**Kick-off: cart-carrying robot for clothing warehouses**

Clothing distribution centres move stock on carts, and people spend much of the shift pushing them. We want an autonomous mobile robot that drives under a cart, lifts it, carries it and sets it down. We plan 150 a year.

**The cart (given).** Its flat underside is 575 mm above the floor, with 700 mm clear between its legs. Laden it weighs up to 272 kg. Its centre of mass lies up to 300 mm above the underside and up to 50 mm to either side of the centre line. While it is carried, its legs must stay 15 mm clear of the floor. Lifting takes at most 5 s.

**The robot**
- At most 900 mm long, 650 mm wide and 125 kg, the limit of the service hoist.
- 1 m/s with full load. It must also move straight sideways and turn on the spot.
- At rest within 0.6 m of a stop signal, from full speed and fully laden.
- 6 hours on a charge, at 300 W on average. The site's chargers give 30 A for a 51.2 V battery, and 24 V on a pilot contact. Charging works by hand-plugged lead and unattended at a station, also when the robot is flat.
- It finds its way without floor marks, also under a cart.

**Surroundings.** Dry halls with lint. Level sealed concrete, with shallow dips of up to 5 mm under one wheel. People walk among the robots: detection all round to ISO 3691-4, emergency stops to ISO 13850. A 50 N push by hand must not press a cover onto moving parts.

**Money.** Works cost 22,000 dollars; at most 40,000 dollars for all tools and moulds together.

**Who makes it.** We are a mid-sized machine builder with machining, sheet metal, coating and assembly. Regular suppliers cover castings, forgings, extrusions, plastics, rubber, printing, textiles, heat treatment, circuit boards and catalogue parts.

**Design reasoning**

**What the cart and the floor ask**

The robot weighs about 100 kg by estimate, so a laden wheel carries (272 + 100) × 9.81 / 4 = 912 N. I limit every ramp to 1.2 m/s², and sideways to 1 m/s², for the sake of grip. The hard case is a sideways stop with the lift up and the load 50 mm off centre. The load's centre is then 907 mm above the floor. The stop gives about 270 N m of overturning moment and the offset another 133 N m.

The cart's underside sets the height. The lowered top stands at 557 mm, which leaves 18 mm to drive in. A 50 mm stroke uses up those 18 and raises the legs by 32.

**Moving sideways between the legs**

Two driven wheels with castors are cheapest, but cannot go sideways. A robot filling the 900 by 650 limit would also sweep a 1.1 m circle between legs 700 mm apart. Four steered wheels can do it, with eight motors and drivers. Four mecanum wheels need four, so the cost aim decides for them.

Each 152 mm wheel has eight rollers at 45 degrees between two milled aluminium discs. A roller is a turned steel core with a moulded polyurethane tread, on two needle bearings behind lip seals against lint. The needles run directly on a ground pin, so it is hardened bearing steel; it bends by about 175 MPa when 912 N stands near the roller's end.

**Two drives in one track**

Accelerating takes 372 × 1.2 / 4 × 0.076 = 8.5 N m a wheel, and rolling about 2 more. A 400 W servo motor of 1.27 N m with a 20:1 planetary reducer gives about 23 N m, and 44 at peak. At 3000 rpm the wheel turns at 150 rpm, which is 1.19 m/s.

Motor, brake, encoder and reducer are long. So the reducer's nose sinks 34 mm into the drive bracket, and the bracket's snout reaches into the hollow hub. That leaves 8 mm between the two encoders of an axle; without the 34 mm they would overlap by 60. The wheel's bearings sit in the snout, under the tread, and spare the reducer's shaft the wheel load.

**Four wheels that stay down**

Mecanum wheels steer only while all four press on the floor, so a rigid chassis is out. One free rocking axle and one fixed is the usual answer. But the fixed axle would take some 380 N m alone, 800 N across the 474 mm track. Its light wheel would keep only 110 of its 912 N, less than the 132 N that it must pass to the floor in a sideways stop.

So both axles rock, each between two polyurethane springs of 300 N/mm, 125 mm from the pivot: 2 × 300 × 125² is 164 N m a degree. In the hard case the body leans about 1.2 degrees, which adds 44 N m. The light wheels lose (270 + 133 + 44) / 2 / 0.474 = 471 N and keep about 440. A 5 mm dip twists each axle another 0.3 degrees and takes 105 N more, which leaves 335. In a sideways stop each wheel must pass 93 × √2, or 132 N, to the floor. At 1.5 m/s² the light wheel would have to pass 200 N in the dip with only about 180 N on it, and would slip: hence the gentler ramp. A straight stop leans the body less but needs more grip, as it takes load off the trailing wheels, 500 mm behind the leading ones. At 1.2 m/s² its 325 N m take 325 / 2 / 0.5 = 325 N from each, and the offset with its lean another 156. The light one keeps about 430 N, or 325 in the dip, and must pass 112 × √2, or 158 N. At 1.5 m/s² it would have to pass 197 N in the dip with about 245 N on it, which is too much to count on. Stop blocks end the travel at 2 degrees. The pivot is a 30 mm pin of 42CrMo4 with a 2 mm fillet at its shoulder.

**Lifting inside a 67 mm gap**

A scissor lift lies almost flat here. With 400 mm arms rising 40 mm when closed, it needs about ten times the load as push, 28 kN. Four short trapezoidal screws, 16 by 4, carry the load directly and hold it without power. One toothed belt links them, so one motor keeps the platform level. Each bronze nut sinks into its cup-shaped pulley, which saves height.

Load and platform weigh 2.8 kN. The motor's 0.64 N m, through a 10:1 worm (0.82), a 40:30 belt stage (0.96), less 0.8 N m of bush friction, turns the screws with 5.9 N m. At 35 percent efficiency that lifts 3.2 kN, at 15 mm/s. Four 20 mm guide pins take the side loads, and their housings form the hard stops. A sewn, pleated bellows keeps lint out.

**Seeing out from under a cart**

A lidar on the nose is blind to the rear. I leave an open storey between deck and lift, with a 3D lidar in its middle. Four pylons carry the lift and stand edge-on to the lidar. They are 13 mm thick and begin 137 mm from its axis, so each hides 5.4 degrees at the lidar's height, and 6.4 where a rivet head stands in the way. Two safety scanners at opposite corners under the deck watch for people, and a depth camera looks out at each end.

**Plates, sheet and skins at 150 a year**

Deck, lift base and top plate share one outline of 0.38 m². At 10, 10 and 8 mm they weigh about 29 kg in aluminium; steel would weigh 84 and break the hoist's limit. They are laser-cut, then drilled and countersunk; deck and top plate also get shallow milled pockets. Ribs 30 mm high stiffen the top plate.

The tub for battery and electronics is one bent 5052 sheet, closed by two 10 mm bulkheads that carry the axles. Pylon posts, bearers and ribs are sawn bar or angle, drilled. Shafts, pins, screws, hubs and housings are turned, and keyways are milled or broached. Wheel shafts and the pivot, guide and roller pins are also ground on their seats and running faces.

Nose and tail are skins 568 mm wide with the fenders in one piece. Two injection moulds of that size would use up the tooling budget, so they are vacuum formed in ABS and trimmed on a router. That asks for 3 degrees of draft. The nose tucks under at its hem, which would lock it on its tool, so a routed chin is bonded on there. The skins ride on the rocking axles, since the fenders fit the wheels closely. Injection moulds go only to small repeated pieces: 4,800 treads and 600 corner-light lenses a year. The two stop-button housings are printed.

**Power, stopping and cables**

A 51.2 V, 40 Ah iron phosphate pack holds 2,048 Wh. Socket and dock contacts stay dead until their pilot contact is made. The charger's 24 V on that contact wakes the pack, so a flat robot charges too.

Scanners and stop buttons feed a safety controller, which commands all four drivers to brake together; the spring-applied brakes set at standstill. The drivers' ramp must be set before each move, to 1.2 m/s² or sideways to 1, and the robot may start only when all four have confirmed it. The safety controller must hold travel to 1.05 m/s, and sideways to 0.8 m/s. None of this is in the model yet: its notes still give 1.5 m/s² for all moves. Motor cables loop over the axle plates so that the axles can rock. The lift's cables rise inside one pylon, and the platform has no wiring.

**Building and servicing it**

Wheels, drives, axles, deck and lift are built as units. The axles go onto the tub's bulkheads, then springs, electronics tray, covers, deck bearers, wheels, deck and lift. The top plate is built upside down with its pins and bellows.

The battery slides out through a side door, which also gives access to the fuses above it. A wheel comes off through its fender after one M8 bolt. Eight screws and the plugs of its cables free the deck with all it carries.

**Check against the brief**

- Payload 272 kg: met by calculation, 3.2 kN rated against 2.8. Lifting takes 3.3 s: met.
- Legs clear: met on the level, with 32 mm. In the hard case the lean takes 7 mm of that on the low side (350 mm × 1.2 degrees), and a dip and the squeeze of the treads take more; to be tested there.
- Load position: the light wheel keeps 440 N in the hard case and must pass 132, which needs a friction of 0.3. With a 5 mm dip at the same moment it keeps 440 − 105 = 335 N, which needs 0.4. A straight stop needs 158 / 430, or 0.4, and in the dip 158 / 325, or 0.5. All are to be tested.
- Size: met, 791 by 570 mm over the hub caps, 557 high. Between the cart's legs that leaves (700 − 570) / 2 = 65 mm on each side. Mass: about 100 kg estimated, to be weighed.
- Speed: met, 1.05 m/s, where the wheels could do 1.19. Sideways travel, at up to 0.8 m/s, and turning on the spot: given by the wheels; their grip is to be tested.
- Stopping: 1.05² / (2 × 1.2) = 0.46 m, plus the reaction time, for which 0.14 m or 0.13 s is left. The response times of safety controller and drivers must be added up against that; to be tested. Sideways, the ramp of 1 m/s² would take 0.55 m from that speed and leave little for the reaction, hence the 0.8 m/s: 0.8² / (2 × 1) = 0.32 m.
- Running time: 6.8 h at 300 W; met with a new pack that is emptied fully, missed once it has aged below 88 percent of its capacity. So each pack must be replaced at 90 percent, which still gives 6.1 h.
- Charging: met by lead, though the contacts are rated for just the 30 A. How warm they get in a full charge, 1.3 h at 30 A, is to be measured. Docking at the station is to be tested.
- Navigation under a cart, detection of people and lint: to be tested.
- 50 N push: a fender gives under 2 mm of its 5 at the stay; the rest of the skin is to be tested.
- ISO 13850: missed on height. The buttons are 415 mm up, not 600, because the robot must pass under the cart, and an overhanging cart covers them. Stop buttons along the aisles, 600 to 1,700 mm up, must also halt it through a safety-rated radio receiver; their range and cost have to be worked out.
- Cost and tooling: not costed. A priced parts list has to be set against the 22,000 dollars, and tool prices against the 40,000, before release. Four drives instead of eight, formed skins and cut plate serve them.

These weak spots are still open. With the lift up, only about 9 mm of each 20 mm nut carries, because the top plate limits the screw's length; the nuts' wear has to be worked out. The wheel rims clear the floor by 2 mm, less under load, so sharp sills are barred; the buyer must tell us whether any lie on the routes. The outer wheel bearing sees an estimated 3.8 kN against a static rating of about 4.5; its load with shocks must be calculated, and a stronger bearing fitted if that exceeds the rating. The tread is squeezed an estimated 18 percent near a roller's end; its life needs a test.

To the buyer: the model that follows doesn't yet have the radio stop, nor the gentler ramps and the speed limits, which holds up its release.

design.py (build123d, millimetres) builds the pieces and their assembly, and ends with product, the parts list, where each made piece names the folder of its shop programs. Its other words: bodies: what moves as one, the first standing still; joins: how the copies of a body hold; joints: a tree, each at 0 in the pose drawn; holds_by: the pair that keeps a setting, or hand, or load; stops: copies that meet at the end of a range; couples: gears, screws, belts and cables; rolls: how it runs on the floor; springs: their two ends; cables: drawn only; order: each copy with the way it comes from, and how far; show: about six seconds of the product at work; along: threaded on before the wire is fixed; slings: cloth or cord fast to two bodies; carries: the load of its use; yearly: how many are made in a year; spec: the ratings, loads, sizes and flows of such a product; drives: what moves each axis; tools: tool points with their payload; unit: two parts of one bought reducer or screw. Part 1 of 5:

FILE: design.py
"""Warehouse mobile robot: four mecanum wheels, an open sensor storey and a screw lift. The nose points to -x."""

import functools
import math
from typing import NamedTuple

from build123d import *


# Wheels: z is the axle and points outboard, from the middle of the wheel
AXLE_X, WHEEL_Y, WHEEL_R, WHEEL_W = 250, 237, 76, 86
WHEEL_TURNS = (0, 0, 17, 17)
ROLLERS, ROLLER_D, ROLLER_SKEW = 8, 32, 45
ROLLER_ORBIT = WHEEL_R - ROLLER_D / 2  # neighbouring axes pass 33.7 apart, where the barrels are 30.1 thick: 3.6 of air between them
TREAD_L, TREAD_END_D, TREAD_EDGE = 80, 20.2, 1  # the next roller takes over 38 from the middle, where the tread is 3.2 thick
CORE_L, CORE_END_D, CORE_END_L, CORE_MID_D, CORE_MID_L = 82, 15, 8, 20, 20
CORE_GROOVE_W, CORE_GROOVES = 3, ((15, 21), (16.5, 13))  # diameter and place of the grooves that key the tread
NEEDLE_BORE, NEEDLE_D, NEEDLE_L, CORE_BORE = 8.025, 12, 10, 11.98  # HK0810 as pressed into an N6 bore
ROLLER_SEAL, ROLLER_WASHER, ROLLER_PLAY = (8, 12, 3), (8.1, 15, 1.5), 0.3  # lip seal G 8 x 12 x 3, bronze thrust washer and end float
PIN_D, PIN_PLAY, PIN_TAPER, JOURNAL_D = 8, 0.005, (0.2, 0.8), 6  # the pin is ground to h6 under needles and seals, and stepped down for the outer lug
LUG_PLAY, PIN_SHORT = 0.06, 0.3  # the pin's ends are ground down by this play, to find two lugs which are 0.4 out of line, and stay inside them
SEAL_SEAT, LUG_FACE = CORE_L / 2 - ROLLER_SEAL[2] - 0.2, (CORE_L + ROLLER_PLAY) / 2 + ROLLER_WASHER[2]
DISC_D, DISC_FACE, LUG_TOP, RIM_CHAMFER = 148, WHEEL_W / 2, 25, 2
DISC_BACK = 36.5  # the back of the web, which carries each lug's load past the dish's edge to the hub
LUG_INNER, LUG_HEEL, NOTCH_INNER = 46.5, 47.5, 55.5
OUTER_LUG_END, OUTER_NOTCH = 51, 9.8
INNER_LUG_END, INNER_NOTCH = 48.5, 12
DISH_D, DISH_DEPTH, DISC_BOSS_D, DISC_BOSS_Z = 90, 2.5, 88, 34
HUB_D, HUB_END, HUB_HOLLOW, HUB_FLOOR, HUB_FLANGE_D, HUB_FLANGE_L = 72, 36, 67, 15, 84, 12
CLOCK_OUT, CLOCK_SLOT = 2.5, (6, 4.02, 3)  # a dowel in each end of the hub, on the screws' circle, clocks a disc by a blind slot
SHAFT_D, KEY_W, KEY_H, KEY_L, KEY_Z, KEYWAY_TO = 25, 8, 7, 20, 25.8, 15.8  # DIN 6885 hub, 28.3 over the keyway
CAP_D, CAP_H, CAP_SEAT = 38, 12, 4
OUTER_PCD, INNER_PCD = 58, 76

# Wheel drives, in the same frame; the reducer's nose lies inside the bracket's snout, and the snout inside the hub
BRACKET_W, BRACKET_IN, BRACKET_OUT, SNOUT_D, SNOUT_BORE, SNOUT_END = 92, -61, -45, 65, 60.5, 9
BEARING_D, BEARING_W, BEARING_RACE, BEARINGS_Z = 42, 9, 30.5, (-21.5, -1.5)  # 6905
COLLAR_D, SHAFT_END, SEAL_D, SEAL_W, BEARING_CAP_T = 30, 35.5, 37, 4, 5  # lip seal G 30 x 37 x 4
REDUCER_Z, REDUCER_L, REDUCER_ADAPTER_L, REDUCER_RATIO = -27, 90, 31, 20  # two stages of size 60, face to face with the motor's adapter
REDUCER_PILOT, REDUCER_PCD, STUB_COLLAR = (40, 3), 52, (17, 5)  # the usual face of size 60 (PLE60)
STUB_D, STUB_L, STUB_KEY_L, STUB_KEY_Z, STUB_KEYWAY_L, STUB_BORE_L = 14, 35, 25, 20, 28, 30.5
MOTOR_W, MOTOR_PILOT, MOTOR_PCD, MOTOR_SHAFT_D, MOTOR_FLANGE_T = 60, 50, 70, 14, 7  # 60 mm servo flange
WHEEL_STATOR_L, WHEEL_MOTOR_SHAFT_L, LIFT_STATOR_L, LIFT_MOTOR_SHAFT_L, BRAKE_L, ENCODER_L = 70, 30, 56, 25, 28, 18
BRACKET_SCREW_UP, BRACKET_DOWEL_UP, BRACKET_MID = 28, 14, (BRACKET_IN + BRACKET_OUT) / 2

# Axles. Each rocks between two springs, 164 N m a degree, so that both share the roll moment: with the rated load 300 above the mat,
# 1.5 m/s2 sideways leans the body 1.1 degrees and leaves 470 N on the light wheels, which must pass 200 N.
PLATE_T, PIVOT_Z, PIVOT_D, PIVOT_BOSS_R, ROCK = 10, 131, 30, 27, 2
CHEEK_Y, CHEEK_BOTTOM, CHEEK_RIDGE = WHEEL_Y + BRACKET_OUT, WHEEL_R - BRACKET_W / 2, 128
CHEEK_WINDOW_Y, CHEEK_WINDOW, CHEEK_NOTCH_W = 66, (52, 46, 14), 36
CHEEK_NEAR, CHEEK_FAR = AXLE_X - BRACKET_W / 2 - PLATE_T, AXLE_X + BRACKET_W / 2 + PLATE_T
BUSH_D, BUSH_L, BUSH_FLANGE_D, BUSH_WALL, PIVOT_PLAY, PIVOT_SHIM = 34, 16, 42, 2, 0.1, 1  # the shim is chosen in steps of 0.1 to set the play
PIVOT_FLANGE_D, PIVOT_PCD, PIVOT_COLLAR_D, PIVOT_FILLET, PIVOT_PILOT_L, PIVOT_CAP_T = 76, 58, 44, 2, 6, 6
STOP_Y, STOP_BLOCK, STOP_SCREW_PITCH = 125, (66, 20, 46), 48
SPRING_D, SPRING_BORE, SPRING_FREE, SPRING_L = 25, 10.5, 32, 27.5  # ISO 10069, 300 N/mm; at a stop one is squeezed 28 percent and the other still seated
SPRING_PLUG_D, SPRING_PLUG_PITCH, SPRING_PLUG_L, SPRING_PLUG_COLLAR, SPRING_PLUG_SOCKET = 30, 1.5, 16, (36, 4), (17, 9)  # DIN 908
SEAT_D, SEAT_T, SEAT_PIN, SEAT_STUB, SEAT_PRESS = 28, 4.5, (10, 18), (6, 8), 0.025
SPRING_Z = CHEEK_RIDGE + STOP_BLOCK[1] - SPRING_PLUG_L - SPRING_L
SEAT_Z = SPRING_Z - SEAT_T

# Tub
TUB_L, TUB_W, TUB_BOTTOM, TUB_T, TUB_BEND = 384, 340, 30, 3, 4
TUB_SCREW_ZS = (58, 228)
BULKHEAD_X, FLOOR_SCREW_Y = 163, 100
DOOR_W, DOOR_TOP, DOORWAY_W, DOORWAY_TOP, DOOR_SCREW_X, DOOR_SCREW_ZS = 318, 238, 284, 230, 151, (48, 104, 160, 216)  # on the right side
CLINCH_D, CLINCH_BODY, DOOR_NUT_REACH, SKIN_NUT_REACH = 5.4, (7.9, 2), 2.2, 0.9  # self-clinching nuts M4
FLOOR_Z, BULKHEAD_Y, BULKHEAD_OUT = TUB_BOTTOM + TUB_T, TUB_W / 2 - TUB_T, BULKHEAD_X + PLATE_T
MOTOR_WAY, DECK_WAY, WAY_D, WAY_BORE = (70, 152), (120, 194), 26, 22
HATCH_TOP, HATCH_BOTTOM, HATCH_TOP_W, HATCH_BOTTOM_W, HATCH_R, HATCH_GAP = 195, 115, 228, 184, 14, 3
HATCH_LAP, HATCH_TAB, MAGNET_X, MAGNET_ZS = 9.5, (38, 25), 10, (186, 124)
MAGNETS = [(s * MAGNET_X, z) for z in MAGNET_ZS for s in (-1, 1)]
SOCKET_Z, SOCKET_W, SOCKET_H, SOCKET_PITCH = 72.5, 20, 42, 53
BEARER, BEARER_L, BEARER_SCREW_X, BEARER_SCREW_YS = (60, 40, 6), 284, 221, (-130, -45, 45, 130)
BEARER_BOLT_Z, BEARER_BOLT_YS = 225, (-110, 0, 110)

# Electrics in the tub
BATTERY, BATTERY_PLUG_Z, BATTERY_EAR_Z, GRIP, GRIP_Z, HANDLE_D = (250, 276, 136), 100, 68, (110, 18, 50), 100, 14
PILLAR_W, PILLAR_AT, TRAY_W, TRAY_T, TRAY_Z = 15, (133.5, 138.5), 250, 5, 172
RAIL_T, RAIL_PLAY, RAIL_MOUTH = 5, 0.5, (6, 14)
BAY_X, BAY_Y = (at + PILLAR_W / 2 for at in PILLAR_AT)
BATTERY_BACK, PILLAR_Z = BAY_Y - BATTERY[1], FLOOR_Z + RAIL_T
TRAY_TOP, EAR, EAR_T, PLUG_OUT = TRAY_Z + TRAY_T, 6, 3, 6
DRIVER, DRIVER_AT = (72, 76, 30), (88, 84)
WALL_UNIT, WALL_UNIT_Z = (84, 50, 30), 186  # converter and brake chopper, each cooled by a bulkhead
MONITOR, MONITOR_Z = (70, 56, 30), 70  # one speed monitor for each axle, between its drivers
UNITS = {  # length, width, height and place on the tray
    "Contactor": ((50, 40, 34), (-60, -123)),
    "Charge relay": ((60, 40, 30), (80, 120)),
    "Safety controller": ((76, 64, 32), (72, -112)),
    "Computer": ((116, 100, 34), (-53, 8)),
    "Radio": ((70, 40, 24), (76, 62)),
}
BOARD_T, STANDOFF_L, BOARD_EDGE = 1.6, 6, 4.5
POWER_BOARD, POWER_BOARD_AT = (150, 80), (-47, 104)
CONTROL_BOARD, CONTROL_BOARD_AT = (100, 100), (73, -22)
POWER_INS, POWER_OUTS = [(-12, -24), (12, -24)], [(22 * k - 55, 4) for k in range(6)]  # two M5 terminals in, six XT60 out
FUSES_AT, FUSE_PEG = [(x, 26) for x, _ in POWER_OUTS], 2.4  # blade fuse holders, along the doorway
DRIVER_PLUGS, LIGHT_PLUGS = [(15 * k, -37) for k in range(-2, 3)], [(15 * k, 42) for k in range(-2, 3)]  # on the control board
RUN_PLUGS, BUS_PLUGS = ([(x + side, y) for x, y in DRIVER_PLUGS] for side in (-3.5, 3.5))  # each driver's safety lines have a plug of their own
CHARGE_PLUG, SOCKET_PLUG, DOCK_PLUG, HOST_PLUG, BUTTON_PLUG, BATTERY_PLUG = [(-44, y) for y in (36, 27, 18, 7, -7, -23)]
SUPPLY_PLUG, JACK_PLUG, FEED_PLUG, RELEASE_PLUG, SAFETY_PLUG = [(43, y) for y in (33, 21, 10, -4, -24)]

# Covers, both drawn at the nose. Each is one skin with its two fenders, vacuum formed over a raised tool; walls are placed at the axle's height.
COVER_WALL, FORM_DRAFT, COVER_HEM, COVER_FOOT, SECTION_PITCH = 3, 3, 38, 23, 10  # the skin is formed down to its foot and trimmed at the hem
NOSE_X, NOSE_R, CROWN, CROWN_YS, COVER_BACK = 394, 380, 12, (30, 200), 179  # the crown falls away between these y
FENDER_R, FENDER_ROUND, FENDER_OUT, FENDER_EDGE, FENDER_MOUTH_R, FENDER_CORNER = 87, (72, 85), 284, 8, 80.5, (267, 50)  # the corner is cut off from this y, at this angle
# A shoulder's run and drop in the middle of the robot, and the steps (share, from y, to y) in which it opens into the fender's round
NOSE_SHOULDER = ((52, 24), ((0.35, 90, 190), (0.65, 160, 210)))
TAIL_SHOULDER = ((24, 20), ((1, 190, 300),))  # it stays tight, and sweeps out to the fenders' rims as an arch
FLANGE_SHOULDER = ((18, 18), ((1, 170, 210),))  # towards the tub
NOSE_SKIN, TAIL_SKIN = (NOSE_SHOULDER, 8), (TAIL_SHOULDER, 22)  # the bow begins to blend into the fenders when it is so far ahead of them
TUB_NOTCH = (TUB_L / 2 + 4, TUB_W / 2 + 7)  # room to rock round the tub's end
CHIN_Y, CHIN_H, CHIN_ANGLE, TRIM_R = 190, 15, 30, 3
CHIN_W, CHIN_TONGUE, CHIN_TONGUE_Y, CHIN_CORNER = 18, 5, 182, 2
DRAFT, BORE_DRAFT = 1, 0.6
WINDOW_TOP, WINDOW_BOTTOM, WINDOW_TOP_W, WINDOW_BOTTOM_W, WINDOW_T, WINDOW_LAP = 155, 65, 184, 72, 1.9, 6
COVER_SCREW, FENDER_SCREW_Y, WELL_D = (152, 76), 261, 9.5
BOSS_D, BOSS_SEAT, BOSS_GAP = 20, 21, 0.2
STAY_W, STAY_T, STAY_BEND, STAY_TOP, STAY_HEEL, STAY_TIP, STAY_SCREW_Z = 20, 3, 3, FENDER_R - COVER_WALL, -63, 31, -55.5
CAMERA, CAMERA_Z, CAMERA_PITCH = (64, 34, 50), 88, 45

# Deck and what it carries; deck, lift base and top plate share one outline
PLAN_L, PLAN_W, PLAN_BOW, PLAN_CORNER, PLAN_EDGE = 768, 556, 400, 170, 0.5
CORNER_Y = PLAN_W / 2 - PLAN_CORNER
CORNER_X = PLAN_L / 2 - PLAN_BOW + math.sqrt((PLAN_BOW - PLAN_CORNER) ** 2 - CORNER_Y**2)
DECK_Z = 250
DECK_TOP = DECK_Z + PLATE_T
LIGHT_ANGLE, LIGHT_R, LIGHT_W, LIGHT_H, LIGHT_CORNER = 51, 169, 146, 35, 9
SHADE_T, SHADE_LAP = 1.5, 2.5
LIGHT_LEAN, LIGHT_EDGE, GATE_NOTCH = 3, 3, (36, 3.5)
LIGHT_BACK, LIGHT_WALL, LIGHT_BOSS, LIGHT_BOSS_D, LIGHT_RIB, LED_BOARD, LED_BOARD_X = 141, 2, (147, 25), 9.6, 1.2, (96, 32.5), 153.5
LIGHT_WAY_Z, LED_BOARD_Z = -14, LED_BOARD[1] / 2 + LIGHT_WALL - LIGHT_H
SCANNER_D, SCANNER_BODY_H, SCANNER_H, HOOD_D, HOOD_NECK, HOOD_SHIFT, SCANNER_PCD = 80, 42, 81, 84, 42, 13, 64
SCANNERS_AT = [(s * 277, s * 162) for s in (-1, 1)]  # each sees along two sides of the tub
SCANNER_SINK = 5  # into the deck, which keeps the hood clear of the rocking cover
STOP_PYLONS = ((1, -1), (2, 1))  # pylon and face of the stop buttons: at two opposite corners, so that each side has one
STOP_R, STOP_Z, STOP_OFF, STOP_HOLE = 296, 415, 30, 22.3  # 22 mm control units, which look outward
STOP_BOX, STOP_WALL, STOP_EAR, STOP_EAR_BACK, STOP_EAR_PITCH = (58, 54, 51), 3, 16, 14, 68
STOP_WAY, STOP_WAY_BACK = (20, 24, 8), 39  # the cable's window in the pylon's skin
PANEL_X, PANEL_YS, PANEL_BOTTOM, PANEL_T, PANEL_FLANGE, PANEL_SCREW_YS, PANEL_NOTCH = 300, (-228, -10), 174, 3, 26, (-60, -141), (-195, 212)
PANEL_ARCH_Z, PANEL_ARCH_R, EARTH_AT = 202, 700, (-189, 216)
BUTTON_D, BUTTON_YS, BUTTON_Z = 19, (-156, -126, -96), 226  # reset, start, on and off
JACK_D, JACK_Y = 8, -70
RELEASE_Y, RELEASE_NOTCH = -32, (13, 3.2)  # the brake release: a 22 mm key switch, whose lug lies in a notch
LAMP_D, FRONT_LAMP_L, FRONT_LAMP_AT, LIFT_LAMP_L, LIFT_LAMP_AT = 22, 32, (-368, 0), 48, (118, -52)
FRONT_LENS_D, FRONT_LENS_X, FRONT_LENS_Z = 15, -7, -14
AERIAL_R, AERIAL_L, AERIAL_D = 348, 158, 12
CONE_D, CONE_H, CONE_RIM, CONE_WAIST, CONE_TOP_D, CONE_WALL, CONE_EDGE, CONE_WAY_D = 244, 59.5, 5, (88, 29), 108, 2.4, 5, 18
STAND_D, STAND_H, STAND_DOWEL_R, CONE_HOLE, CONE_DRAFT = 76, 60, 28, 77, 5
DIAMOND_D, DIAMOND_PRESS, DIAMOND_COLLAR, DIAMOND_SEAT = 3.9, 0.02, (7, 1.5), (8, 1.6)  # the shank is r6
LIDAR_D, LIDAR_BANDS, LIDAR_WAY_X, LIDAR_CABLE_D = 103, (20, 37, 15), -96, 7
GROMMET_D, GROMMET_LIP = 24, 2
PYLON_ANGLE, PYLON_IN, PYLON_OUT, PYLON_H, SKIN_T, RIVETS, RIVET_PITCH, RIVET_EDGE = 48, 137, 340, 210, 1.5, 5, 40, 12.5
POST_W, POST_T, POST_SCREWS, POST_DOWEL, PYLON_WAY_R, PYLON_WAY_L = 40, 10, (-14, 0, 14), 7, 197, 30
POSTS_R, RIVETS_R = ((PYLON_IN + edge, PYLON_OUT - edge) for edge in (POST_W / 2, RIVET_EDGE))
NUMBER_PLATE, NUMBER_PLATE_AT = (82, 42, 1.5), (227, 171)  # on the rear left pylon

# Lift: z from the top of the lift base
LIFT_Z, LIFT_GAP, TOP_T, MAT = DECK_TOP + PYLON_H + PLATE_T, 67, 8, (400, 300, 2)
STROKE, OVERTRAVEL = 50, 2
SPINDLE_AT, BLOCK_D, BLOCK_Z = (120, 195), 68, -22
LEAD_D, LEAD, LEAD_ROOT, SPINDLE_TOP, SPINDLE_D, SPINDLE_END, SPINDLE_COLLAR = 16, 4, 11.3, 69, 12, -31.4, (22, 3)  # Tr16x4
THREAD_DEPTH, THREAD_TIP, THREAD_ANGLE, THREAD_START = 2.25, 1.4, 30, 5.5  # ISO 2904, with play on the flanks
NUT_SINK = 2.5  # each end of a nut is countersunk past the thread's root
BLOCK_PILOT, BLOCK_PCD, BLOCK_END, BLOCK_BOSS_D = 46, 57, -30, 40
RADIAL, RADIAL_Z, THRUST, THRUST_Z, THRUST_WASHER_T = (25, 37, 7), -12, (12, 26, 9), -23, 3.2  # 6805 and 51101
NUT_Z, NUT_L, NUT_D, NUT_FLANGE_T, NUT_POST_D, NUT_POST_BORE, NUT_POST_FLANGE, NUT_POST_PCD = 6, 20, 24, 4, 33, 19, (56, 8), 45
BELT_PITCH, BELT_W, BELT_Z, BELT_LAND, BELT_BACK = 5, 12, 5, 0.57, 1.17  # HTD 5M
CUP_TEETH, DRIVE_TEETH, GROOVE_W, GROOVE_DEPTH, CUP_D, CUP_FLANGE_D, CUP_TEETH_Z = 40, 30, 3.2, 2.2, 36, 70, (4, 18)
IDLER_D, IDLER_AT, IDLER_SLOT = 40, (-46, 72), 21
GEARBOX_AT, GEARBOX_L, GEARBOX_H, GEARBOX_YS = (-112, 20), 68, 60, (-55, 32)
WORM_OFFSET, WORM_RATIO, GEARBOX_PILOT, GEARBOX_SCREW_PITCH, GEARBOX_SHAFT_D = 25, 10, 40, 52, 14
LIFT_DRIVER, LIFT_DRIVER_AT, LIFT_WAY = (100, 60, 44), (96, -5), (100, 56)
GUIDE_AT, GUIDE_D, GUIDE_END, GUIDE_FLATS, GUIDE_WASHER = (255, 130), 20, -10, (17, 6), (9, 28, 3)  # DIN 440 washer
GUIDE_BUSH, GUIDE_PLAY = (23, 15), 0.1  # a pin may lean 0.0067, four times what the rated load on the mat bends the top plate
HOUSING_D, HOUSING_FLANGE, HOUSING_PCD, HOUSING_BORE, HOUSING_FLOAT = 38, (62, 10), 50, 29.5, 0.5
RIB_W, RIB_H, LONG_RIB_L, LONG_RIB_Y, CROSS_RIB_X, RIB_PITCH = 12, 30, 580, 158, 80, 78
CROSS_RIB_L = 2 * LONG_RIB_Y - RIB_W - 1
END_WASHER = (5.5, 18, 2)  # DIN 440
SWITCH_POST, SWITCH_POST_X, SWITCH_POST_YS, SWITCH_YS, SWITCH_Z, SWITCH_L, SWITCH_GAP = (10, 40, 63), 215, (-12, 12), (-9, 9), 55, 30, 1
FLAG_X, FLAG_W, FLAG_FOOT, FLAG_T = 227.5, 36, 24, 2
TRIP_Z = SWITCH_Z + 1  # a switch already sees the flag when its edge is still above the switch's axis
FLAG_STEP, FLAG_TIP = TRIP_Z + OVERTRAVEL / 2, TRIP_Z - STROKE - OVERTRAVEL / 2  # each edge trips its switch between the stroke's end and a hard stop
BELLOWS_L, BELLOWS_W, BELLOWS_SEAM_X, BELLOWS_SEAM_Y, KEEPER_X, KEEPER_IN = 764, 542, 274, 252, 165, 4
FOLDS, FOLD_DEPTH, FOLD_FLAT, SEAM_WAIST, SEAM_DIP = 4, 17, 0.6, 7, 6  # the seams draw the middle folds in and down
BELLOWS_T, CUFF_IN, FRAME_IN, FRAME_SCREW_IN, FRAME_W, FRAME_T, CUFF_GAP = 1, 25.5, 19, 30.5, 16, 3, 0.8  # from the crests
FRAME_SCREW_X, FRAME_CORNER = 248, 40

LEAD_IN, FIT, PRESS, TIGHT, END_FLOAT, GLUE_LINE = 0.5, 0.04, 0.07, 0.012, 0.2, 0.1
PITCH = {3: 0.5, 4: 0.7, 5: 0.8, 6: 1, 8: 1.25, 10: 1.5}
CLEARANCE = {3: 3.4, 4: 4.5, 5: 5.5, 6: 6.6, 8: 9, 10: 11}
UP, DOWN = (0, 0, 1), (0, 0, -1)
FOOT = (Align.CENTER, Align.CENTER, Align.MIN)
HEAD = (Align.CENTER, Align.CENTER, Align.MAX)
CORNERS = [(-1, -1), (-1, 1), (1, -1), (1, 1)]
WHEELS = ["front left", "front right", "rear left", "rear right"]
HANDS = [sx * sy for sx, sy in CORNERS]  # the top roller of each wheel points to the middle of the robot
SKEW = math.sin(math.radians(ROLLER_SKEW))


# ---------------------------------------------------------------- patterns and hole tables


def polar(r, angle):
    return r * math.cos(math.radians(angle)), r * math.sin(math.radians(angle))


def rise_of(run, angle=DRAFT):
    return run * math.tan(math.radians(angle))


def ease(y, start, end):
    """Rises smoothly from 0 to 1 between two distances from the middle."""
    return (1 - math.cos(math.pi * min(max((abs(y) - start) / (end - start), 0), 1))) / 2


def arc_radius(half_chord, rise):
    return (half_chord**2 + rise**2) / 2 / rise


def circle_of(pcd, count, start=0, centre=(0, 0)):
    return [tuple(c + v for c, v in zip(centre, polar(pcd / 2, start + 360 * k / count))) for k in range(count)]


def four(x, y, centre=(0, 0)):
    return [(centre[0] + sx * x, centre[1] + sy * y) for sx, sy in CORNERS]


def on(z, points):
    return [(x, y, z) for x, y in points]


def spot(place, *point):
    return tuple((place * Pos(*point)).position)


def facing(point, out):
    return Location(Plane(point, z_dir=out))


class Holes(NamedTuple):
    """A row of a hole table. kind: clear, sunk or tapped (d is the screw's size), drilled or reamed (d is the hole's)."""

    kind: str
    d: float
    at: list
    depth: float
    along: tuple = DOWN
    blind: bool = False
    fine: float = 0

    @property
    def pitch(self):
        return self.fine or PITCH[self.d]

    @property
    def drill(self):
        return {"clear": lambda: CLEARANCE[self.d], "sunk": lambda: CLEARANCE[self.d], "tapped": lambda: round(self.d - self.pitch + 0.01, 1), "reamed": lambda: self.d - 0.2, "drilled": lambda: self.d}[self.kind]()

    @property
    def drilled_depth(self):
        return self.depth + (2 * self.pitch if self.kind == "tapped" else 0.5 if self.kind == "reamed" else 0)

    def seats(self, *places):
        return [place * facing(p, -Vector(self.along)) for place in places or [Location()] for p in self.at]

    def section(self):
        r, core = (self.d if self.kind in ("tapped", "reamed") else self.drill) / 2, self.drill / 2
        mouth = [(1.12 * self.d, 0), (r, r - 1.12 * self.d)] if self.kind == "sunk" else [(r, 0)]
        below = [(core, -self.depth), (core, -self.drilled_depth)] if core < r else []
        end = [*below, (0, -self.drilled_depth - 0.6 * core)] if self.blind else [(0, -self.depth)]
        return section([(0, 0), *mouth, (r, -self.depth), *end], 0)


class Lug(NamedTuple):
    """A disc's seat for a roller pin: its hole, where that ends along the pin, and the depth of the notch behind it."""

    d: float
    end: float
    notch: float

    @property
    def notch_y(self):
        return self.end / SKEW - DISC_FACE + self.notch


def section(points, lead=LEAD_IN, sharp=()):
    """The half section (r, z) of a round piece, with a lead-in chamfer on each square outside corner."""
    turn = math.copysign(1, sum(a[0] * b[1] - b[0] * a[1] for a, b in zip(points, points[1:] + points[:1])))
    outline = []
    for k, p in enumerate(points):
        before, here, after = Vector(points[k - 1]), Vector(p), Vector(points[(k + 1) % len(points)])
        a, b = (here - before).normalized(), (after - here).normalized()
        if lead and p[0] and p not in sharp and a.cross(b).Z * turn > 0.99 and min((here - before).length, (after - here).length) > 2 * lead + 0.3:
            outline += [here - a * lead, here + b * lead]
        else:
            outline.append(here)
    with BuildSketch(Plane.XZ) as half:
        with BuildLine():
            Polyline(*outline, close=True)
        make_face()
    return half.sketch


def drill(*table):
    """Cuts the rows of a hole table into the piece that is being built."""
    for row in table:
        cutter = Solid.revolve(row.section().face(), 360, Axis.Z)
        add([seat * cutter for seat in row.seats()], mode=Mode.SUBTRACT)


def ears(size, centre, upright=False):
    """The two screws of a cased unit."""
    reach = size[0] / 2 + EAR
    return [(centre[0] + (0 if upright else s * reach), centre[1] + (s * reach if upright else 0)) for s in (-1, 1)]


def board_holes(size, centre=(0, 0)):
    return four(size[0] / 2 - BOARD_EDGE, size[1] / 2 - BOARD_EDGE, centre)


def rib_taps(length):
    count = length // RIB_PITCH + 1
    return Holes("tapped", 5, [(0, RIB_H / 2, (k - (count - 1) / 2) * RIB_PITCH) for k in range(count)], 14, (0, -1, 0), True)


def lug_holes(hand, seat):
    """The roller pins' holes in a disc, each from its notch."""
    places = [Rot(0, 0, 360 * k / ROLLERS) * Pos(ROLLER_ORBIT, 0, 0) * Rot(-hand * ROLLER_SKEW, 0, 0) for k in range(ROLLERS)]
    return [Holes("reamed", seat.d, [spot(p, 0, 0, seat.end)], seat.end - LUG_FACE, tuple(-p.z_axis.direction)) for p in places]


LIGHTS = [Pos(sx * CORNER_X, sy * CORNER_Y, 0) * Rot(0, 0, math.degrees(math.atan2(*(s * v for s, v in zip((sy, sx), polar(1, LIGHT_ANGLE)[::-1]))))) for sx, sy in CORNERS]
PYLONS = [Rot(0, 0, angle) for angle in (180 + PYLON_ANGLE, 180 - PYLON_ANGLE, -PYLON_ANGLE, PYLON_ANGLE)]
SCANNERS = [Pos(*at) * Rot(0, 0, LIGHT_ANGLE + turn) for at, turn in zip(SCANNERS_AT, (180, 0))]
SPINDLES, GUIDES = four(*SPINDLE_AT), four(*GUIDE_AT)
IDLERS = [(IDLER_AT[0], GEARBOX_AT[1] + s * IDLER_AT[1]) for s in (1, -1)]
POST_XY = [spot(p, r + along, 0)[:2] for p in PYLONS for r in POSTS_R for along in POST_SCREWS]
POST_DOWEL_XY = [spot(p, POSTS_R[1] - POST_DOWEL, 0)[:2] for p in PYLONS]
PYLON_WAYS = [pylon * Pos(PYLON_WAY_R, 0) for pylon in PYLONS[1:]]  # for the two stop buttons and the lift
SIDE_SCREW_R = arc_radius(BELLOWS_SEAM_X, BELLOWS_W / 2 - BELLOWS_SEAM_Y) - FRAME_SCREW_IN
FRAME_XY = [(s * (BELLOWS_L / 2 - FRAME_SCREW_IN), 0) for s in (-1, 1)]
FRAME_XY += [(x, s * (BELLOWS_W / 2 - FRAME_SCREW_IN - SIDE_SCREW_R + math.sqrt(SIDE_SCREW_R**2 - x**2))) for s in (-1, 1) for x in (-FRAME_SCREW_X, 0, FRAME_SCREW_X)]
FLAG_XY = [(FLAG_X + FLAG_FOOT - 8, s * 7) for s in (-1, 1)]
STOP_SEATS = [Pos(s * STOP_Y, CHEEK_RIDGE + STOP_BLOCK[1] / 2, PLATE_T) for s in (-1, 1)]
LONG_RIBS = [Location(Plane((0, s * LONG_RIB_Y, -RIB_H / 2), x_dir=(0, 1, 0), z_dir=(1, 0, 0))) for s in (-1, 1)]
CROSS_RIBS = [Location(Plane((s * CROSS_RIB_X, 0, -RIB_H / 2), x_dir=(-1, 0, 0), z_dir=(0, 1, 0))) for s in (-1, 1)]
PIVOT_COLLAR = CHEEK_NEAR - BUSH_WALL - PIVOT_PLAY - BULKHEAD_OUT
PIVOT_END = CHEEK_FAR + BUSH_WALL + PIVOT_PLAY + PIVOT_SHIM - BULKHEAD_OUT
WAYS = [(s * x, z) for s in (-1, 1) for x, z in (MOTOR_WAY, DECK_WAY)]
DOOR_XZ = [(s * DOOR_SCREW_X, z) for s in (-1, 1) for z in DOOR_SCREW_ZS]
PANEL_SCREW_X = PANEL_X - PANEL_FLANGE + 9

OUTER_DISC_SCREWS = Holes("clear", 4, on(DISC_FACE - DISH_DEPTH, circle_of(OUTER_PCD, 8, 22.5)), DISC_FACE - DISH_DEPTH - HUB_END)
INNER_DISC_SCREWS = OUTER_DISC_SCREWS._replace(at=on(DISC_FACE - DISH_DEPTH, circle_of(INNER_PCD, 4, 45)))
OUTER_DISC = (CAP_D + 0.5, HUB_D, OUTER_PCD, OUTER_DISC_SCREWS, Lug(JOURNAL_D, OUTER_LUG_END, OUTER_NOTCH))  # bore, pilot, circle, screws and lug
INNER_DISC = (HUB_HOLLOW, HUB_FLANGE_D, INNER_PCD, INNER_DISC_SCREWS, Lug(PIN_D, INNER_LUG_END, INNER_NOTCH))
CLOCK_HOLES = [Holes("reamed", 4, [(pcd / 2, 0, s * HUB_END)], 12 - CLOCK_OUT, (0, 0, -s), True) for s, pcd in ((1, OUTER_PCD), (-1, INNER_PCD))]
HUB_HOLES = [*CLOCK_HOLES, Holes("tapped", 4, on(HUB_END, circle_of(OUTER_PCD, 8, 22.5)), 10, blind=True), Holes("tapped", 4, on(-HUB_END, circle_of(INNER_PCD, 4, 45)), 9, UP, True)]
PIN_TAIL, PIN_TIP = PIN_SHORT - INNER_LUG_END, OUTER_LUG_END - PIN_SHORT
PIN_THREAD = Holes("tapped", 4, [(0, 0, PIN_TIP)], 7, blind=True)
SHAFT_THREAD = Holes("tapped", 8, [(0, 0, SHAFT_END)], 18)
BRACKET_HOLES = [
    *[Holes("tapped", 8, [(s * BRACKET_W / 2, t * BRACKET_SCREW_UP, BRACKET_MID) for t in (-1, 1)], 17, (-s, 0, 0), True) for s in (-1, 1)],
    *[Holes("reamed", 6, [(s * BRACKET_W / 2, BRACKET_DOWEL_UP, BRACKET_MID)], 10, (-s, 0, 0), True) for s in (-1, 1)],
    Holes("clear", 5, on(SNOUT_END, circle_of(REDUCER_PCD, 4, 45)), SNOUT_END - REDUCER_Z),
    Holes("tapped", 4, [(s * STAY_W / 4, BRACKET_W / 2, STAY_SCREW_Z) for s in (-1, 1)], 9.5, (0, -1, 0), True),
]
REDUCER_SCREWS = Holes("sunk", 5, on(BEARING_CAP_T, circle_of(REDUCER_PCD, 4, 45)), BEARING_CAP_T)
MOTOR_SCREWS = Holes("clear", 5, on(-MOTOR_FLANGE_T, circle_of(MOTOR_PCD, 4, 45)), MOTOR_FLANGE_T, UP)
CHEEK_SCREWS = Holes("clear", 8, on(PLATE_T, four(WHEEL_Y + BRACKET_MID, BRACKET_SCREW_UP, (0, WHEEL_R))), PLATE_T)
CAMERA_SCREWS = Holes("clear", 4, [(s * CAMERA_PITCH / 2, CAMERA_Z, 0) for s in (-1, 1)], PLATE_T, UP)
CHEEK_DOWELS = Holes("reamed", 6, [(s * (WHEEL_Y + BRACKET_MID), WHEEL_R + BRACKET_DOWEL_UP, PLATE_T) for s in (-1, 1)], PLATE_T)
DOOR_NUT_HOLES = Holes("drilled", CLINCH_D, [(x, TUB_W / 2, z) for x, z in DOOR_XZ], TUB_T, (0, -1, 0))
PULL_THREAD = Holes("tapped", 4, [(0, 0, 16)], 6, blind=True)
CHEEK_HOLES = [
    CHEEK_SCREWS,
    CAMERA_SCREWS,
    CHEEK_DOWELS,
    Holes("tapped", 5, [(s * COVER_SCREW[0], COVER_SCREW[1], PLATE_T) for s in (-1, 1)], PLATE_T),
]
SEAT_HOLES = Holes("reamed", SEAT_STUB[0], [(s * STOP_Y, SEAT_Z, PLATE_T / 2) for s in (1, -1)], SEAT_STUB[1] + 0.5, (0, -1, 0), True)
PIVOT_SCREWS = Holes("clear", 8, on(0, circle_of(PIVOT_PCD, 4, 45, (0, PIVOT_Z))), PLATE_T, UP)
STOP_SCREWS = Holes("clear", 8, [spot(seat, s * STOP_SCREW_PITCH / 2, 0, -PLATE_T) for seat in STOP_SEATS for s in (-1, 1)], PLATE_T, UP)
DRIVER_TAPS = Holes("tapped", 4, on(0, [p for s in (-1, 1) for p in ears(DRIVER, (s * DRIVER_AT[0], DRIVER_AT[1]), True)] + ears(WALL_UNIT, (0, WALL_UNIT_Z)) + ears(MONITOR, (0, MONITOR_Z))), PLATE_T, UP)
BULKHEAD_EDGES = [
    *[Holes("tapped", 5, [(s * BULKHEAD_Y, z, PLATE_T / 2) for z in TUB_SCREW_ZS], 11, (-s, 0, 0), True) for s in (-1, 1)],
    Holes("tapped", 5, [(s * FLOOR_SCREW_Y, FLOOR_Z, PLATE_T / 2) for s in (-1, 1)], 11, (0, 1, 0), True),
]
BULKHEAD_HOLES = [PIVOT_SCREWS, STOP_SCREWS, DRIVER_TAPS, *BULKHEAD_EDGES, Holes("tapped", 6, [(y, BEARER_BOLT_Z, PLATE_T) for y in BEARER_BOLT_YS], PLATE_T)]
PIVOT_FLANGE_TAPS = Holes("tapped", 8, on(PLATE_T, circle_of(PIVOT_PCD, 4, 45)), PLATE_T)
PIVOT_THREAD = Holes("tapped", 10, [(0, 0, PIVOT_END)], 22, blind=True)
STOP_BLOCK_HOLES = [Holes("tapped", 8, [(s * STOP_SCREW_PITCH / 2, 0, 0) for s in (-1, 1)], 17, UP, True)]
SPRING_THREAD = Holes("tapped", SPRING_PLUG_D, [(0, STOP_BLOCK[1] / 2, CHEEK_NEAR + PLATE_T / 2 - BULKHEAD_OUT)], STOP_BLOCK[1], (0, -1, 0), fine=SPRING_PLUG_PITCH)
BEARER_BOLTS = Holes("clear", 6, [(BEARER[2], DECK_Z - BEARER_BOLT_Z, y) for y in BEARER_BOLT_YS], BEARER[2], (-1, 0, 0))
BEARER_HOLES = [BEARER_BOLTS, Holes("tapped", 6, [(BEARER_SCREW_X - BULKHEAD_OUT, 0, y) for y in BEARER_SCREW_YS], BEARER[2], (0, 1, 0))]
STAY_SCREWS = Holes("clear", 4, [(s * STAY_W / 4, BRACKET_W / 2 + STAY_T, STAY_SCREW_Z) for s in (-1, 1)], STAY_T, (0, -1, 0))
STAY_HOLES = [STAY_SCREWS, Holes("tapped", 3, [(0, STAY_TOP, FENDER_SCREW_Y - WHEEL_Y)], STAY_T, (0, -1, 0))]
FENDER_SCREWS = Holes("drilled", 4, [(-AXLE_X, s * FENDER_SCREW_Y, WHEEL_R + FENDER_R) for s in (-1, 1)], COVER_WALL)
PILLAR_L = TRAY_Z - PILLAR_Z
PILLAR_HOLES = [
    Holes("tapped", 6, [(0, 0, PILLAR_L)], 14, blind=True),
    Holes("tapped", 6, [(0, 0, 0)], 14, UP, True),
    Holes("tapped", 6, [(0, PILLAR_W / 2, BATTERY_EAR_Z - RAIL_T)], PILLAR_W, (0, -1, 0)),
]
BATTERY_SCREWS = Holes("clear", 6, [(s * PILLAR_AT[0], EAR_T, BATTERY_EAR_Z) for s in (-1, 1)], EAR_T, (0, -1, 0))
TRAY_SCREWS = Holes("clear", 6, on(TRAY_T, four(*PILLAR_AT)), TRAY_T)
UNIT_TAPS = Holes("tapped", 4, on(TRAY_T, [p for size, at in UNITS.values() for p in ears(size, at)]), TRAY_T)
STANDOFF_TAPS = Holes("tapped", 3, on(TRAY_T, board_holes(POWER_BOARD, POWER_BOARD_AT) + board_holes(CONTROL_BOARD, CONTROL_BOARD_AT)), TRAY_T)
TRAY_HOLES = [TRAY_SCREWS, UNIT_TAPS, STANDOFF_TAPS]
DECK_SCREWS = Holes("sunk", 6, [(s * BEARER_SCREW_X, y, PLATE_T) for s in (-1, 1) for y in BEARER_SCREW_YS], PLATE_T)
LIGHT_SCREWS = Holes("sunk", 4, [spot(p, LIGHT_BOSS[0], s * LIGHT_BOSS[1], PLATE_T) for p in LIGHTS for s in (-1, 1)], PLATE_T)
SCANNER_SCREWS = Holes("sunk", 5, [spot(p, x, y, PLATE_T) for p in SCANNERS for x, y in circle_of(SCANNER_PCD, 3, 60)], PLATE_T)
PYLON_FOOT_SCREWS = Holes("sunk", 5, on(0, POST_XY), PLATE_T, UP)
LIDAR_SCREW = Holes("clear", 6, [(0, 0, 0)], PLATE_T, UP)
DECK_HOLES = [
    DECK_SCREWS,
    LIGHT_SCREWS,
    SCANNER_SCREWS,
    Holes("tapped", 4, [(PANEL_SCREW_X, y, 0) for y in PANEL_SCREW_YS], PLATE_T, UP),
    PYLON_FOOT_SCREWS,
    LIDAR_SCREW,
    Holes("reamed", 4, on(PLATE_T, [*POST_DOWEL_XY, (0, STAND_DOWEL_R)]), 6, blind=True),
    Holes("tapped", 8, [spot(PYLONS[0], AERIAL_R, 0, PLATE_T)], PLATE_T),
    Holes("tapped", 6, [(*FRONT_LAMP_AT, 0)], PLATE_T, UP),
]
PANEL_SCREWS = Holes("clear", 4, [(PANEL_SCREW_X - PANEL_X, y, -PANEL_T) for y in PANEL_SCREW_YS], PANEL_T, UP)
EARTH_TAP = Holes("tapped", 4, [(0, EARTH_AT[0], EARTH_AT[1] - DECK_Z)], PANEL_T, (-1, 0, 0))
PANEL_CUTS = [*[(y, BUTTON_D + 0.3) for y in BUTTON_YS], (JACK_Y, JACK_D + 0.3), (RELEASE_Y, STOP_HOLE)]
STAND_HOLES = [Holes("reamed", 4, [(s * STAND_DOWEL_R, 0, STAND_H) for s in (-1, 1)], 6, blind=True), Holes("reamed", 4, [(0, STAND_DOWEL_R, 0)], 6.5, UP, True)]
RIVET_ZS = [PYLON_H / 2 + (k - (RIVETS - 1) / 2) * RIVET_PITCH for k in range(RIVETS)]
POST_HOLES = [
    Holes("drilled", 3.1, [(RIVET_EDGE - POST_W / 2, POST_T / 2, z) for z in RIVET_ZS], POST_T, (0, -1, 0)),
    *[Holes("tapped", 5, [(x, 0, z) for x in POST_SCREWS], 17, way, True) for z, way in ((0, UP), (PYLON_H, DOWN))],
    *[Holes("reamed", 4, [(POST_DOWEL, 0, z)], 6.5, way, True) for z, way in ((0, UP), (PYLON_H, DOWN))],
]
STOP_EAR_SCREWS = Holes("clear", 4, [(-STOP_EAR_BACK, s * STOP_EAR_PITCH / 2, STOP_WALL) for s in (-1, 1)], STOP_WALL)
PYLON_TOP_SCREWS = Holes("sunk", 5, on(0, POST_XY), PLATE_T)
HOUSING_SCREWS = Holes("drilled", 5 + 2 * HOUSING_FLOAT, on(-PLATE_T, [p for at in GUIDES for p in circle_of(HOUSING_PCD, 3, 0, at)]), PLATE_T, UP)
LOWER_FRAME_SCREWS = Holes("clear", 4, on(-PLATE_T, FRAME_XY), PLATE_T, UP)
KEEPER_TAPS = Holes("tapped", 3, on(0, four(KEEPER_X, PLAN_W / 2 - KEEPER_IN)), PLATE_T)
GEARBOX_XY = four(GEARBOX_SCREW_PITCH / 2, GEARBOX_SCREW_PITCH / 2)
GEARBOX_SCREWS = Holes("sunk", 6, on(0, four(GEARBOX_SCREW_PITCH / 2, GEARBOX_SCREW_PITCH / 2, GEARBOX_AT)), PLATE_T)
SWITCH_POST_SCREWS = Holes("sunk", 5, [(SWITCH_POST_X, y, -PLATE_T) for y in SWITCH_POST_YS], PLATE_T, UP)
LIFT_BASE_HOLES = [
    PYLON_TOP_SCREWS,
    GEARBOX_SCREWS,
    SWITCH_POST_SCREWS,
    HOUSING_SCREWS,
    LOWER_FRAME_SCREWS,
    KEEPER_TAPS,
    Holes("reamed", 4, on(-PLATE_T, POST_DOWEL_XY), 6, UP, True),
    Holes("tapped", 5, on(0, [p for at in SPINDLES for p in circle_of(BLOCK_PCD, 3, 0, at)]), PLATE_T),
    Holes("tapped", 4, on(0, ears(LIFT_DRIVER, LIFT_DRIVER_AT)), PLATE_T),
    Holes("tapped", 6, [(*LIFT_LAMP_AT, 0)], PLATE_T),
]
BLOCK_SCREWS = Holes("clear", 5, on(BLOCK_Z, circle_of(BLOCK_PCD, 3)), -PLATE_T - BLOCK_Z, UP)
HOUSING_TAPS = Holes("tapped", 5, on(0, circle_of(HOUSING_PCD, 3)), HOUSING_FLANGE[1], UP)
SPINDLE_THREAD = Holes("tapped", 5, [(0, 0, SPINDLE_END)], 10.5, UP, True)
NUT_POST_TAPS = Holes("tapped", 5, on(LIFT_GAP, circle_of(NUT_POST_PCD, 3)), NUT_POST_FLANGE[1])
GUIDE_THREADS = [Holes("tapped", 8, [(0, 0, z)], 15, way, True) for z, way in ((LIFT_GAP, DOWN), (GUIDE_END, UP))]
SWITCH_POST_HOLES = [Holes("tapped", 5, [(0, y, 0) for y in SWITCH_POST_YS], 12, UP, True), Holes("tapped", 8, [(SWITCH_POST[0] / 2, y, SWITCH_Z) for y in SWITCH_YS], SWITCH_POST[0], (-1, 0, 0), fine=1)]
FLAG_SCREWS = Holes("clear", 4, [(x - FLAG_X, y, -FLAG_T) for x, y in FLAG_XY], FLAG_T, UP)
NUT_POST_SCREWS = Holes("sunk", 5, on(TOP_T, [p for at in SPINDLES for p in circle_of(NUT_POST_PCD, 3, 0, at)]), TOP_T)
GUIDE_SCREWS = Holes("sunk", 8, on(TOP_T, GUIDES), TOP_T)
UPPER_FRAME_SCREWS = Holes("sunk", 3, on(TOP_T, FRAME_XY), TOP_T)
RIB_SCREWS = Holes("sunk", 5, on(TOP_T, [spot(rib, *p)[:2] for ribs, length in ((LONG_RIBS, LONG_RIB_L), (CROSS_RIBS, CROSS_RIB_L)) for rib in ribs for p in rib_taps(length).at]), TOP_T)
TOP_HOLES = [NUT_POST_SCREWS, GUIDE_SCREWS, UPPER_FRAME_SCREWS, RIB_SCREWS, Holes("tapped", 4, on(0, FLAG_XY), TOP_T, UP)]
LOWER_FRAME_TAPS, UPPER_FRAME_TAPS = (Holes("tapped", d, on(FRAME_T, FRAME_XY), FRAME_T) for d in (4, 3))


# ---------------------------------------------------------------- standard parts


@functools.cache
def make_screw(style, d, length):
    """cap: ISO 4762, button: ISO 7380, sunk: ISO 10642."""
    r, tip = d / 2, 0.1 * d
    shank = [(0, -length), (r - tip, -length), (r, tip - length)]
    if style == "cap":
        head_r, top, key = {3: 2.75, 4: 3.5, 5: 4.25, 6: 5, 8: 6.5, 10: 8}[d], d, 0.8 * d
        head = [(r, 0), (head_r, 0), (head_r, 0.9 * d), (head_r - 0.1 * d, top)]
    elif style == "button":
        head_r, top, key = {3: 2.85, 4: 3.8, 5: 4.75, 6: 5.25, 8: 7}[d], 0.55 * d, 0.6 * d
        head = [(r, 0), (head_r, 0), (head_r, 0.15 * top), (0.8 * head_r, 0.62 * top), (0.48 * head_r, top)]
    else:
        top, key, head = 0, 0.6 * d, [(r, -0.62 * d), (1.12 * d, 0)]
    with BuildPart() as screw:
        revolve(section([*shank, *head, (0, top)], 0), Axis.Z)
        with BuildSketch(Plane.XY.offset(top)):
            RegularPolygon(key / 2, 6, major_radius=False)
        extrude(amount=-0.4 * d, mode=Mode.SUBTRACT)
    return screw.part


def make_ring(bore, outside, length, lead=0.0):
    with BuildPart() as ring:
        revolve(section([(bore / 2, 0), (outside / 2, 0), (outside / 2, length), (bore / 2, length)], lead), Axis.Z)
    return ring.part


def make_insert():
    with BuildPart() as insert:
        Cylinder(2.5, 8, align=HEAD)
        Cylinder(2, 8, align=HEAD, mode=Mode.SUBTRACT)
    return insert.part


def make_set_screw(d, length):
    with BuildPart() as screw:
        revolve(section([(0, 0), (d / 2, 0), (d / 2, 0.6 - length), (d / 2 - 0.6, -length), (0, -length)], 0), Axis.Z)
        with BuildSketch():
            RegularPolygon(d / 4, 6, major_radius=False)
        extrude(amount=-0.6 * d, mode=Mode.SUBTRACT)
    return screw.part


def make_dowel(d, length):
    with BuildPart() as dowel:
        revolve(section([(0, 0), (d / 2, 0), (d / 2, length), (0, length)], 0.1 * d), Axis.Z)
    return dowel.part

def make_pull_dowel():
    with BuildPart() as dowel:
        add(make_dowel(6 + TIGHT, 16))
        drill(PULL_THREAD)
    return dowel.part


def make_diamond_pin():
    """Its head is ground under size and relieved along x, so that it only stops the lidar from turning about the round dowel; the lidar shuts its collar in."""
    (collar, thick), shank = DIAMOND_COLLAR, (4 + DIAMOND_PRESS) / 2
    top = 6 - END_FLOAT / 2
    with BuildPart() as pin:
        revolve(section([(0, top), (DIAMOND_D / 2, top), (DIAMOND_D / 2, 12), (0, 12)], sharp=[(DIAMOND_D / 2, top)]), Axis.Z)
        with BuildSketch():
            Polygon((1.45, 0), (0, 2.5), (-1.45, 0), (0, -2.5), align=None)
        extrude(amount=12, mode=Mode.INTERSECT)
        revolve(section([(0, 0), (shank, 0), (shank, top - thick), (collar / 2, top - thick), (collar / 2, top), (0, top)], 0.2), Axis.Z)
    return pin.part


def make_clinch_nut(reach):
    body, height = CLINCH_BODY
    with BuildPart() as nut:
        revolve(section([(2, -reach), (CLINCH_D / 2, -reach), (CLINCH_D / 2, 0), (body / 2, 0), (body / 2, height), (2, height)], 0), Axis.Z)
    return nut.part


def make_nut(d, flats, height):
    with BuildPart() as nut:
        with BuildSketch():
            RegularPolygon(flats / 2, 6, major_radius=False)
            Circle(d / 2, mode=Mode.SUBTRACT)
        extrude(amount=height)
    return nut.part


def make_flanged_bush(bore, outside, length, flange):
    wall = (outside - bore) / 2
    bend = 0.9 * wall
    with BuildPart() as bush:
        revolve(section([(bore / 2, wall - length), (outside / 2, wall - length), (outside / 2, 0), (flange / 2, 0), (flange / 2, wall), (bore / 2 + bend, wall), (bore / 2, wall - bend)], 0), Axis.Z)
    return bush.part


def make_thrust_race(size, washer):
    """The housing washer of an axial ball bearing, with its caged balls."""
    bore, r, top = size[0] / 2 + 0.2, size[1] / 2, size[2] - washer
    with BuildPart() as race:
        revolve(section([(bore, 0), (r, 0), (r, washer), (r - 0.6, washer), (r - 0.6, top), (bore + 0.4, top), (bore + 0.4, washer), (bore, washer)], 0), Axis.Z)
    return race.part


def make_lip_seal(bore, outside, width):
    """Its lip looks to +z, against the dirt."""
    r, out = bore / 2, outside / 2
    case = [(out - 0.3, 0), (out, 0.3), (out, width), (out - 0.7, width), (out - 0.7, 0.8)]
    with BuildPart() as seal:
        revolve(section([*case, (r + 0.9, 0.8), (r + 0.5, width - 0.5), (r, width - 1), (r + 0.3, 0)], 0), Axis.Z)
    return seal.part


def key_seat(shaft_d, depth, z):
    """The floor of a keyway on the +x side of a shaft; its x runs along the shaft."""
    return Plane((shaft_d / 2 - depth, 0, z), x_dir=UP, z_dir=(1, 0, 0))


def make_key(w, h, length):
    with BuildPart() as key:
        with BuildSketch():
            SlotOverall(length, w)
        extrude(amount=h)
    return key.part


def make_hub_key():
    with BuildPart() as key:
        Box(KEY_L, KEY_W, KEY_H, align=FOOT)
    return key.part


def make_rivet():
    grip = POST_T + 2 * SKIN_T
    with BuildPart() as rivet:
        revolve(section([(0, 1.8), (1.6, 1.3), (2.6, 0), (1.5, 0), (1.5, -grip), (2.6, -grip), (1.6, -grip - 1.3), (0, -grip - 1.8)], 0), Axis.Z)
    return rivet.part


def make_standoff():
    with BuildPart() as standoff:
        with BuildSketch():
            RegularPolygon(2.75, 6, major_radius=False)
        extrude(amount=STANDOFF_L)
        Cylinder(1.5, 6, align=HEAD)
        with Locations((0, 0, STANDOFF_L)):
            Cylinder(1.5, 5, align=HEAD, mode=Mode.SUBTRACT)
    return standoff.part


def make_spring_plug():
    r, (collar, high), (flats, deep) = SPRING_PLUG_D / 2, SPRING_PLUG_COLLAR, SPRING_PLUG_SOCKET
    with BuildPart() as plug:
        revolve(section([(0, -SPRING_PLUG_L), (r, -SPRING_PLUG_L), (r, 0), (collar / 2, 0), (collar / 2, high), (0, high)]), Axis.Z)
        with BuildSketch(Plane.XY.offset(high)):
            RegularPolygon(flats / 2, 6, major_radius=False)
        extrude(amount=-deep, mode=Mode.SUBTRACT)
    return plug.part


# ---------------------------------------------------------------- wheels


def core_outline():
    taper = CORE_L / 2 - CORE_END_L
    flank = lambda z: ((CORE_END_D + (CORE_MID_D - CORE_END_D) * max(taper - z, 0) / (taper - CORE_MID_L / 2)) / 2, z)
    outer, inner = ([flank(z + CORE_GROOVE_W), (d / 2, z + CORE_GROOVE_W), (d / 2, z), flank(z)] for d, z in CORE_GROOVES)
    side = [flank(CORE_L / 2), flank(taper), *outer, *inner, flank(CORE_MID_L / 2)]
    return side + [(r, -z) for r, z in side[::-1]]


def make_roller_core():
    """A steel sleeve with a needle bearing and a seal in each end; its end faces run on the thrust washers."""
    outside = core_outline()
    with BuildPart() as core:
        revolve(section([*outside, (CORE_BORE / 2, -CORE_L / 2), (CORE_BORE / 2, CORE_L / 2)], 0.2, sharp=outside[1:-1]), Axis.Z)
    return core.part


def make_roller_tread():
    """Polyurethane of 95 Shore A, bonded to the primed core; the barrels of a wheel together keep to its circle.

    The rated 920 N squeeze it 12 percent at the crown, and 18 just before the next roller takes over.
    """
    inside = [(r, max(-TREAD_L / 2, min(TREAD_L / 2, z))) for r, z in core_outline()]
    with BuildPart() as tread:
        with BuildSketch(Plane.XZ) as half:
            with BuildLine():
                barrel = ThreePointArc((TREAD_END_D / 2, TREAD_L / 2), (ROLLER_D / 2, 0), (TREAD_END_D / 2, -TREAD_L / 2))
                Polyline(barrel @ 0, *inside, barrel @ 1)
            make_face()
            fillet(half.vertices().group_by(Axis.X)[-1], TREAD_EDGE)
        revolve(axis=Axis.Z)
    return tread.part


def make_roller_pin():
    """It goes in through the inner disc, and a screw draws its shoulder against the outer one. The rated load bends it by 170 MPa."""
    race, tail, journal, (drop, run) = (PIN_D - PIN_PLAY) / 2, (PIN_D - LUG_PLAY) / 2, (JOURNAL_D - LUG_PLAY) / 2, PIN_TAPER
    inner = [(0, PIN_TAIL), (tail - drop, PIN_TAIL), (tail, PIN_TAIL + run), (tail, -LUG_FACE), (race, -LUG_FACE)]
    outer = [(race, LUG_FACE - run), (race - drop, LUG_FACE), (journal, LUG_FACE), (journal, PIN_TIP - run), (journal - drop, PIN_TIP), (0, PIN_TIP)]
    with BuildPart() as pin:
        revolve(section(inner + outer, 0), Axis.Z)
        drill(PIN_THREAD)
    return pin.part


def disc_section(bore, pilot, back, rim=DISC_D / 2, boss=DISC_BOSS_D / 2):
    """The turned shape of a disc, whose rim reaches down to z = back."""
    floor = DISC_FACE - DISH_DEPTH
    front = [(bore / 2, floor), (DISH_D / 2 - DISH_DEPTH, floor), (DISH_D / 2, DISC_FACE), (rim - RIM_CHAMFER, DISC_FACE), (rim, DISC_FACE - RIM_CHAMFER), (rim, back)]
    return section([*front, (boss, back), (boss, DISC_BOSS_Z), (pilot / 2, DISC_BOSS_Z), (pilot / 2, HUB_END), (bore / 2, HUB_END)], sharp=[(rim, back), (boss, DISC_BOSS_Z)])


LUG_TOE = LUG_FACE / SKEW - DISC_BACK


def make_disc(hand, bore, pilot, pcd, screws, seat):
    middle, deep = hand * seat.notch_y, seat.notch
    with BuildPart() as lug:
        with BuildSketch(Plane.YZ.offset(LUG_INNER)):
            with BuildLine():
                Polyline(*[(hand * y, z) for y, z in ((LUG_TOE, DISC_BACK), (LUG_FACE / SKEW - LUG_TOP, LUG_TOP), (LUG_HEEL, LUG_TOP), (LUG_HEEL, DISC_BACK))], close=True)
            make_face()
        extrude(amount=DISC_D / 2 - LUG_INNER, dir=(1, 0, 0))
    with BuildPart() as notch:  # a vee, whose near flank is square to the pin
        with BuildSketch(Plane.YZ.offset(NOTCH_INNER)):
            with BuildLine():
                Polyline((middle, DISC_FACE - deep), (middle + deep, DISC_FACE), (middle - deep, DISC_FACE), close=True)
            make_face()
        extrude(amount=DISC_D / 2 - NOTCH_INNER, dir=(1, 0, 0))
        with Locations((NOTCH_INNER, middle, DISC_FACE)):
            Cone(0, deep, deep, 180, rotation=(0, 0, 90), align=(Align.NONE, Align.NONE, Align.MAX))
    with BuildPart() as disc:
        revolve(disc_section(bore, pilot, DISC_BACK, DISC_D), Axis.Z)
        with PolarLocations(0, ROLLERS):
            add(lug.part)
            add(notch.part, mode=Mode.SUBTRACT)
        revolve(section([(0, 0), (DISC_D / 2, 0), (DISC_D / 2, DISC_FACE - RIM_CHAMFER), (0, DISC_FACE - RIM_CHAMFER + DISC_D / 2)], 0), Axis.Z, mode=Mode.INTERSECT)
        with BuildSketch(Plane((pcd / 2, 0, HUB_END))):
            SlotOverall(*CLOCK_SLOT[:2])
        extrude(amount=CLOCK_SLOT[2], mode=Mode.SUBTRACT)
        drill(screws, *lug_holes(hand, seat))
    return disc.part


def make_outer_disc_rh():
    return make_disc(1, *OUTER_DISC)


def make_outer_disc_lh():
    return make_disc(-1, *OUTER_DISC)


def make_inner_disc_rh():
    return make_disc(1, *INNER_DISC)
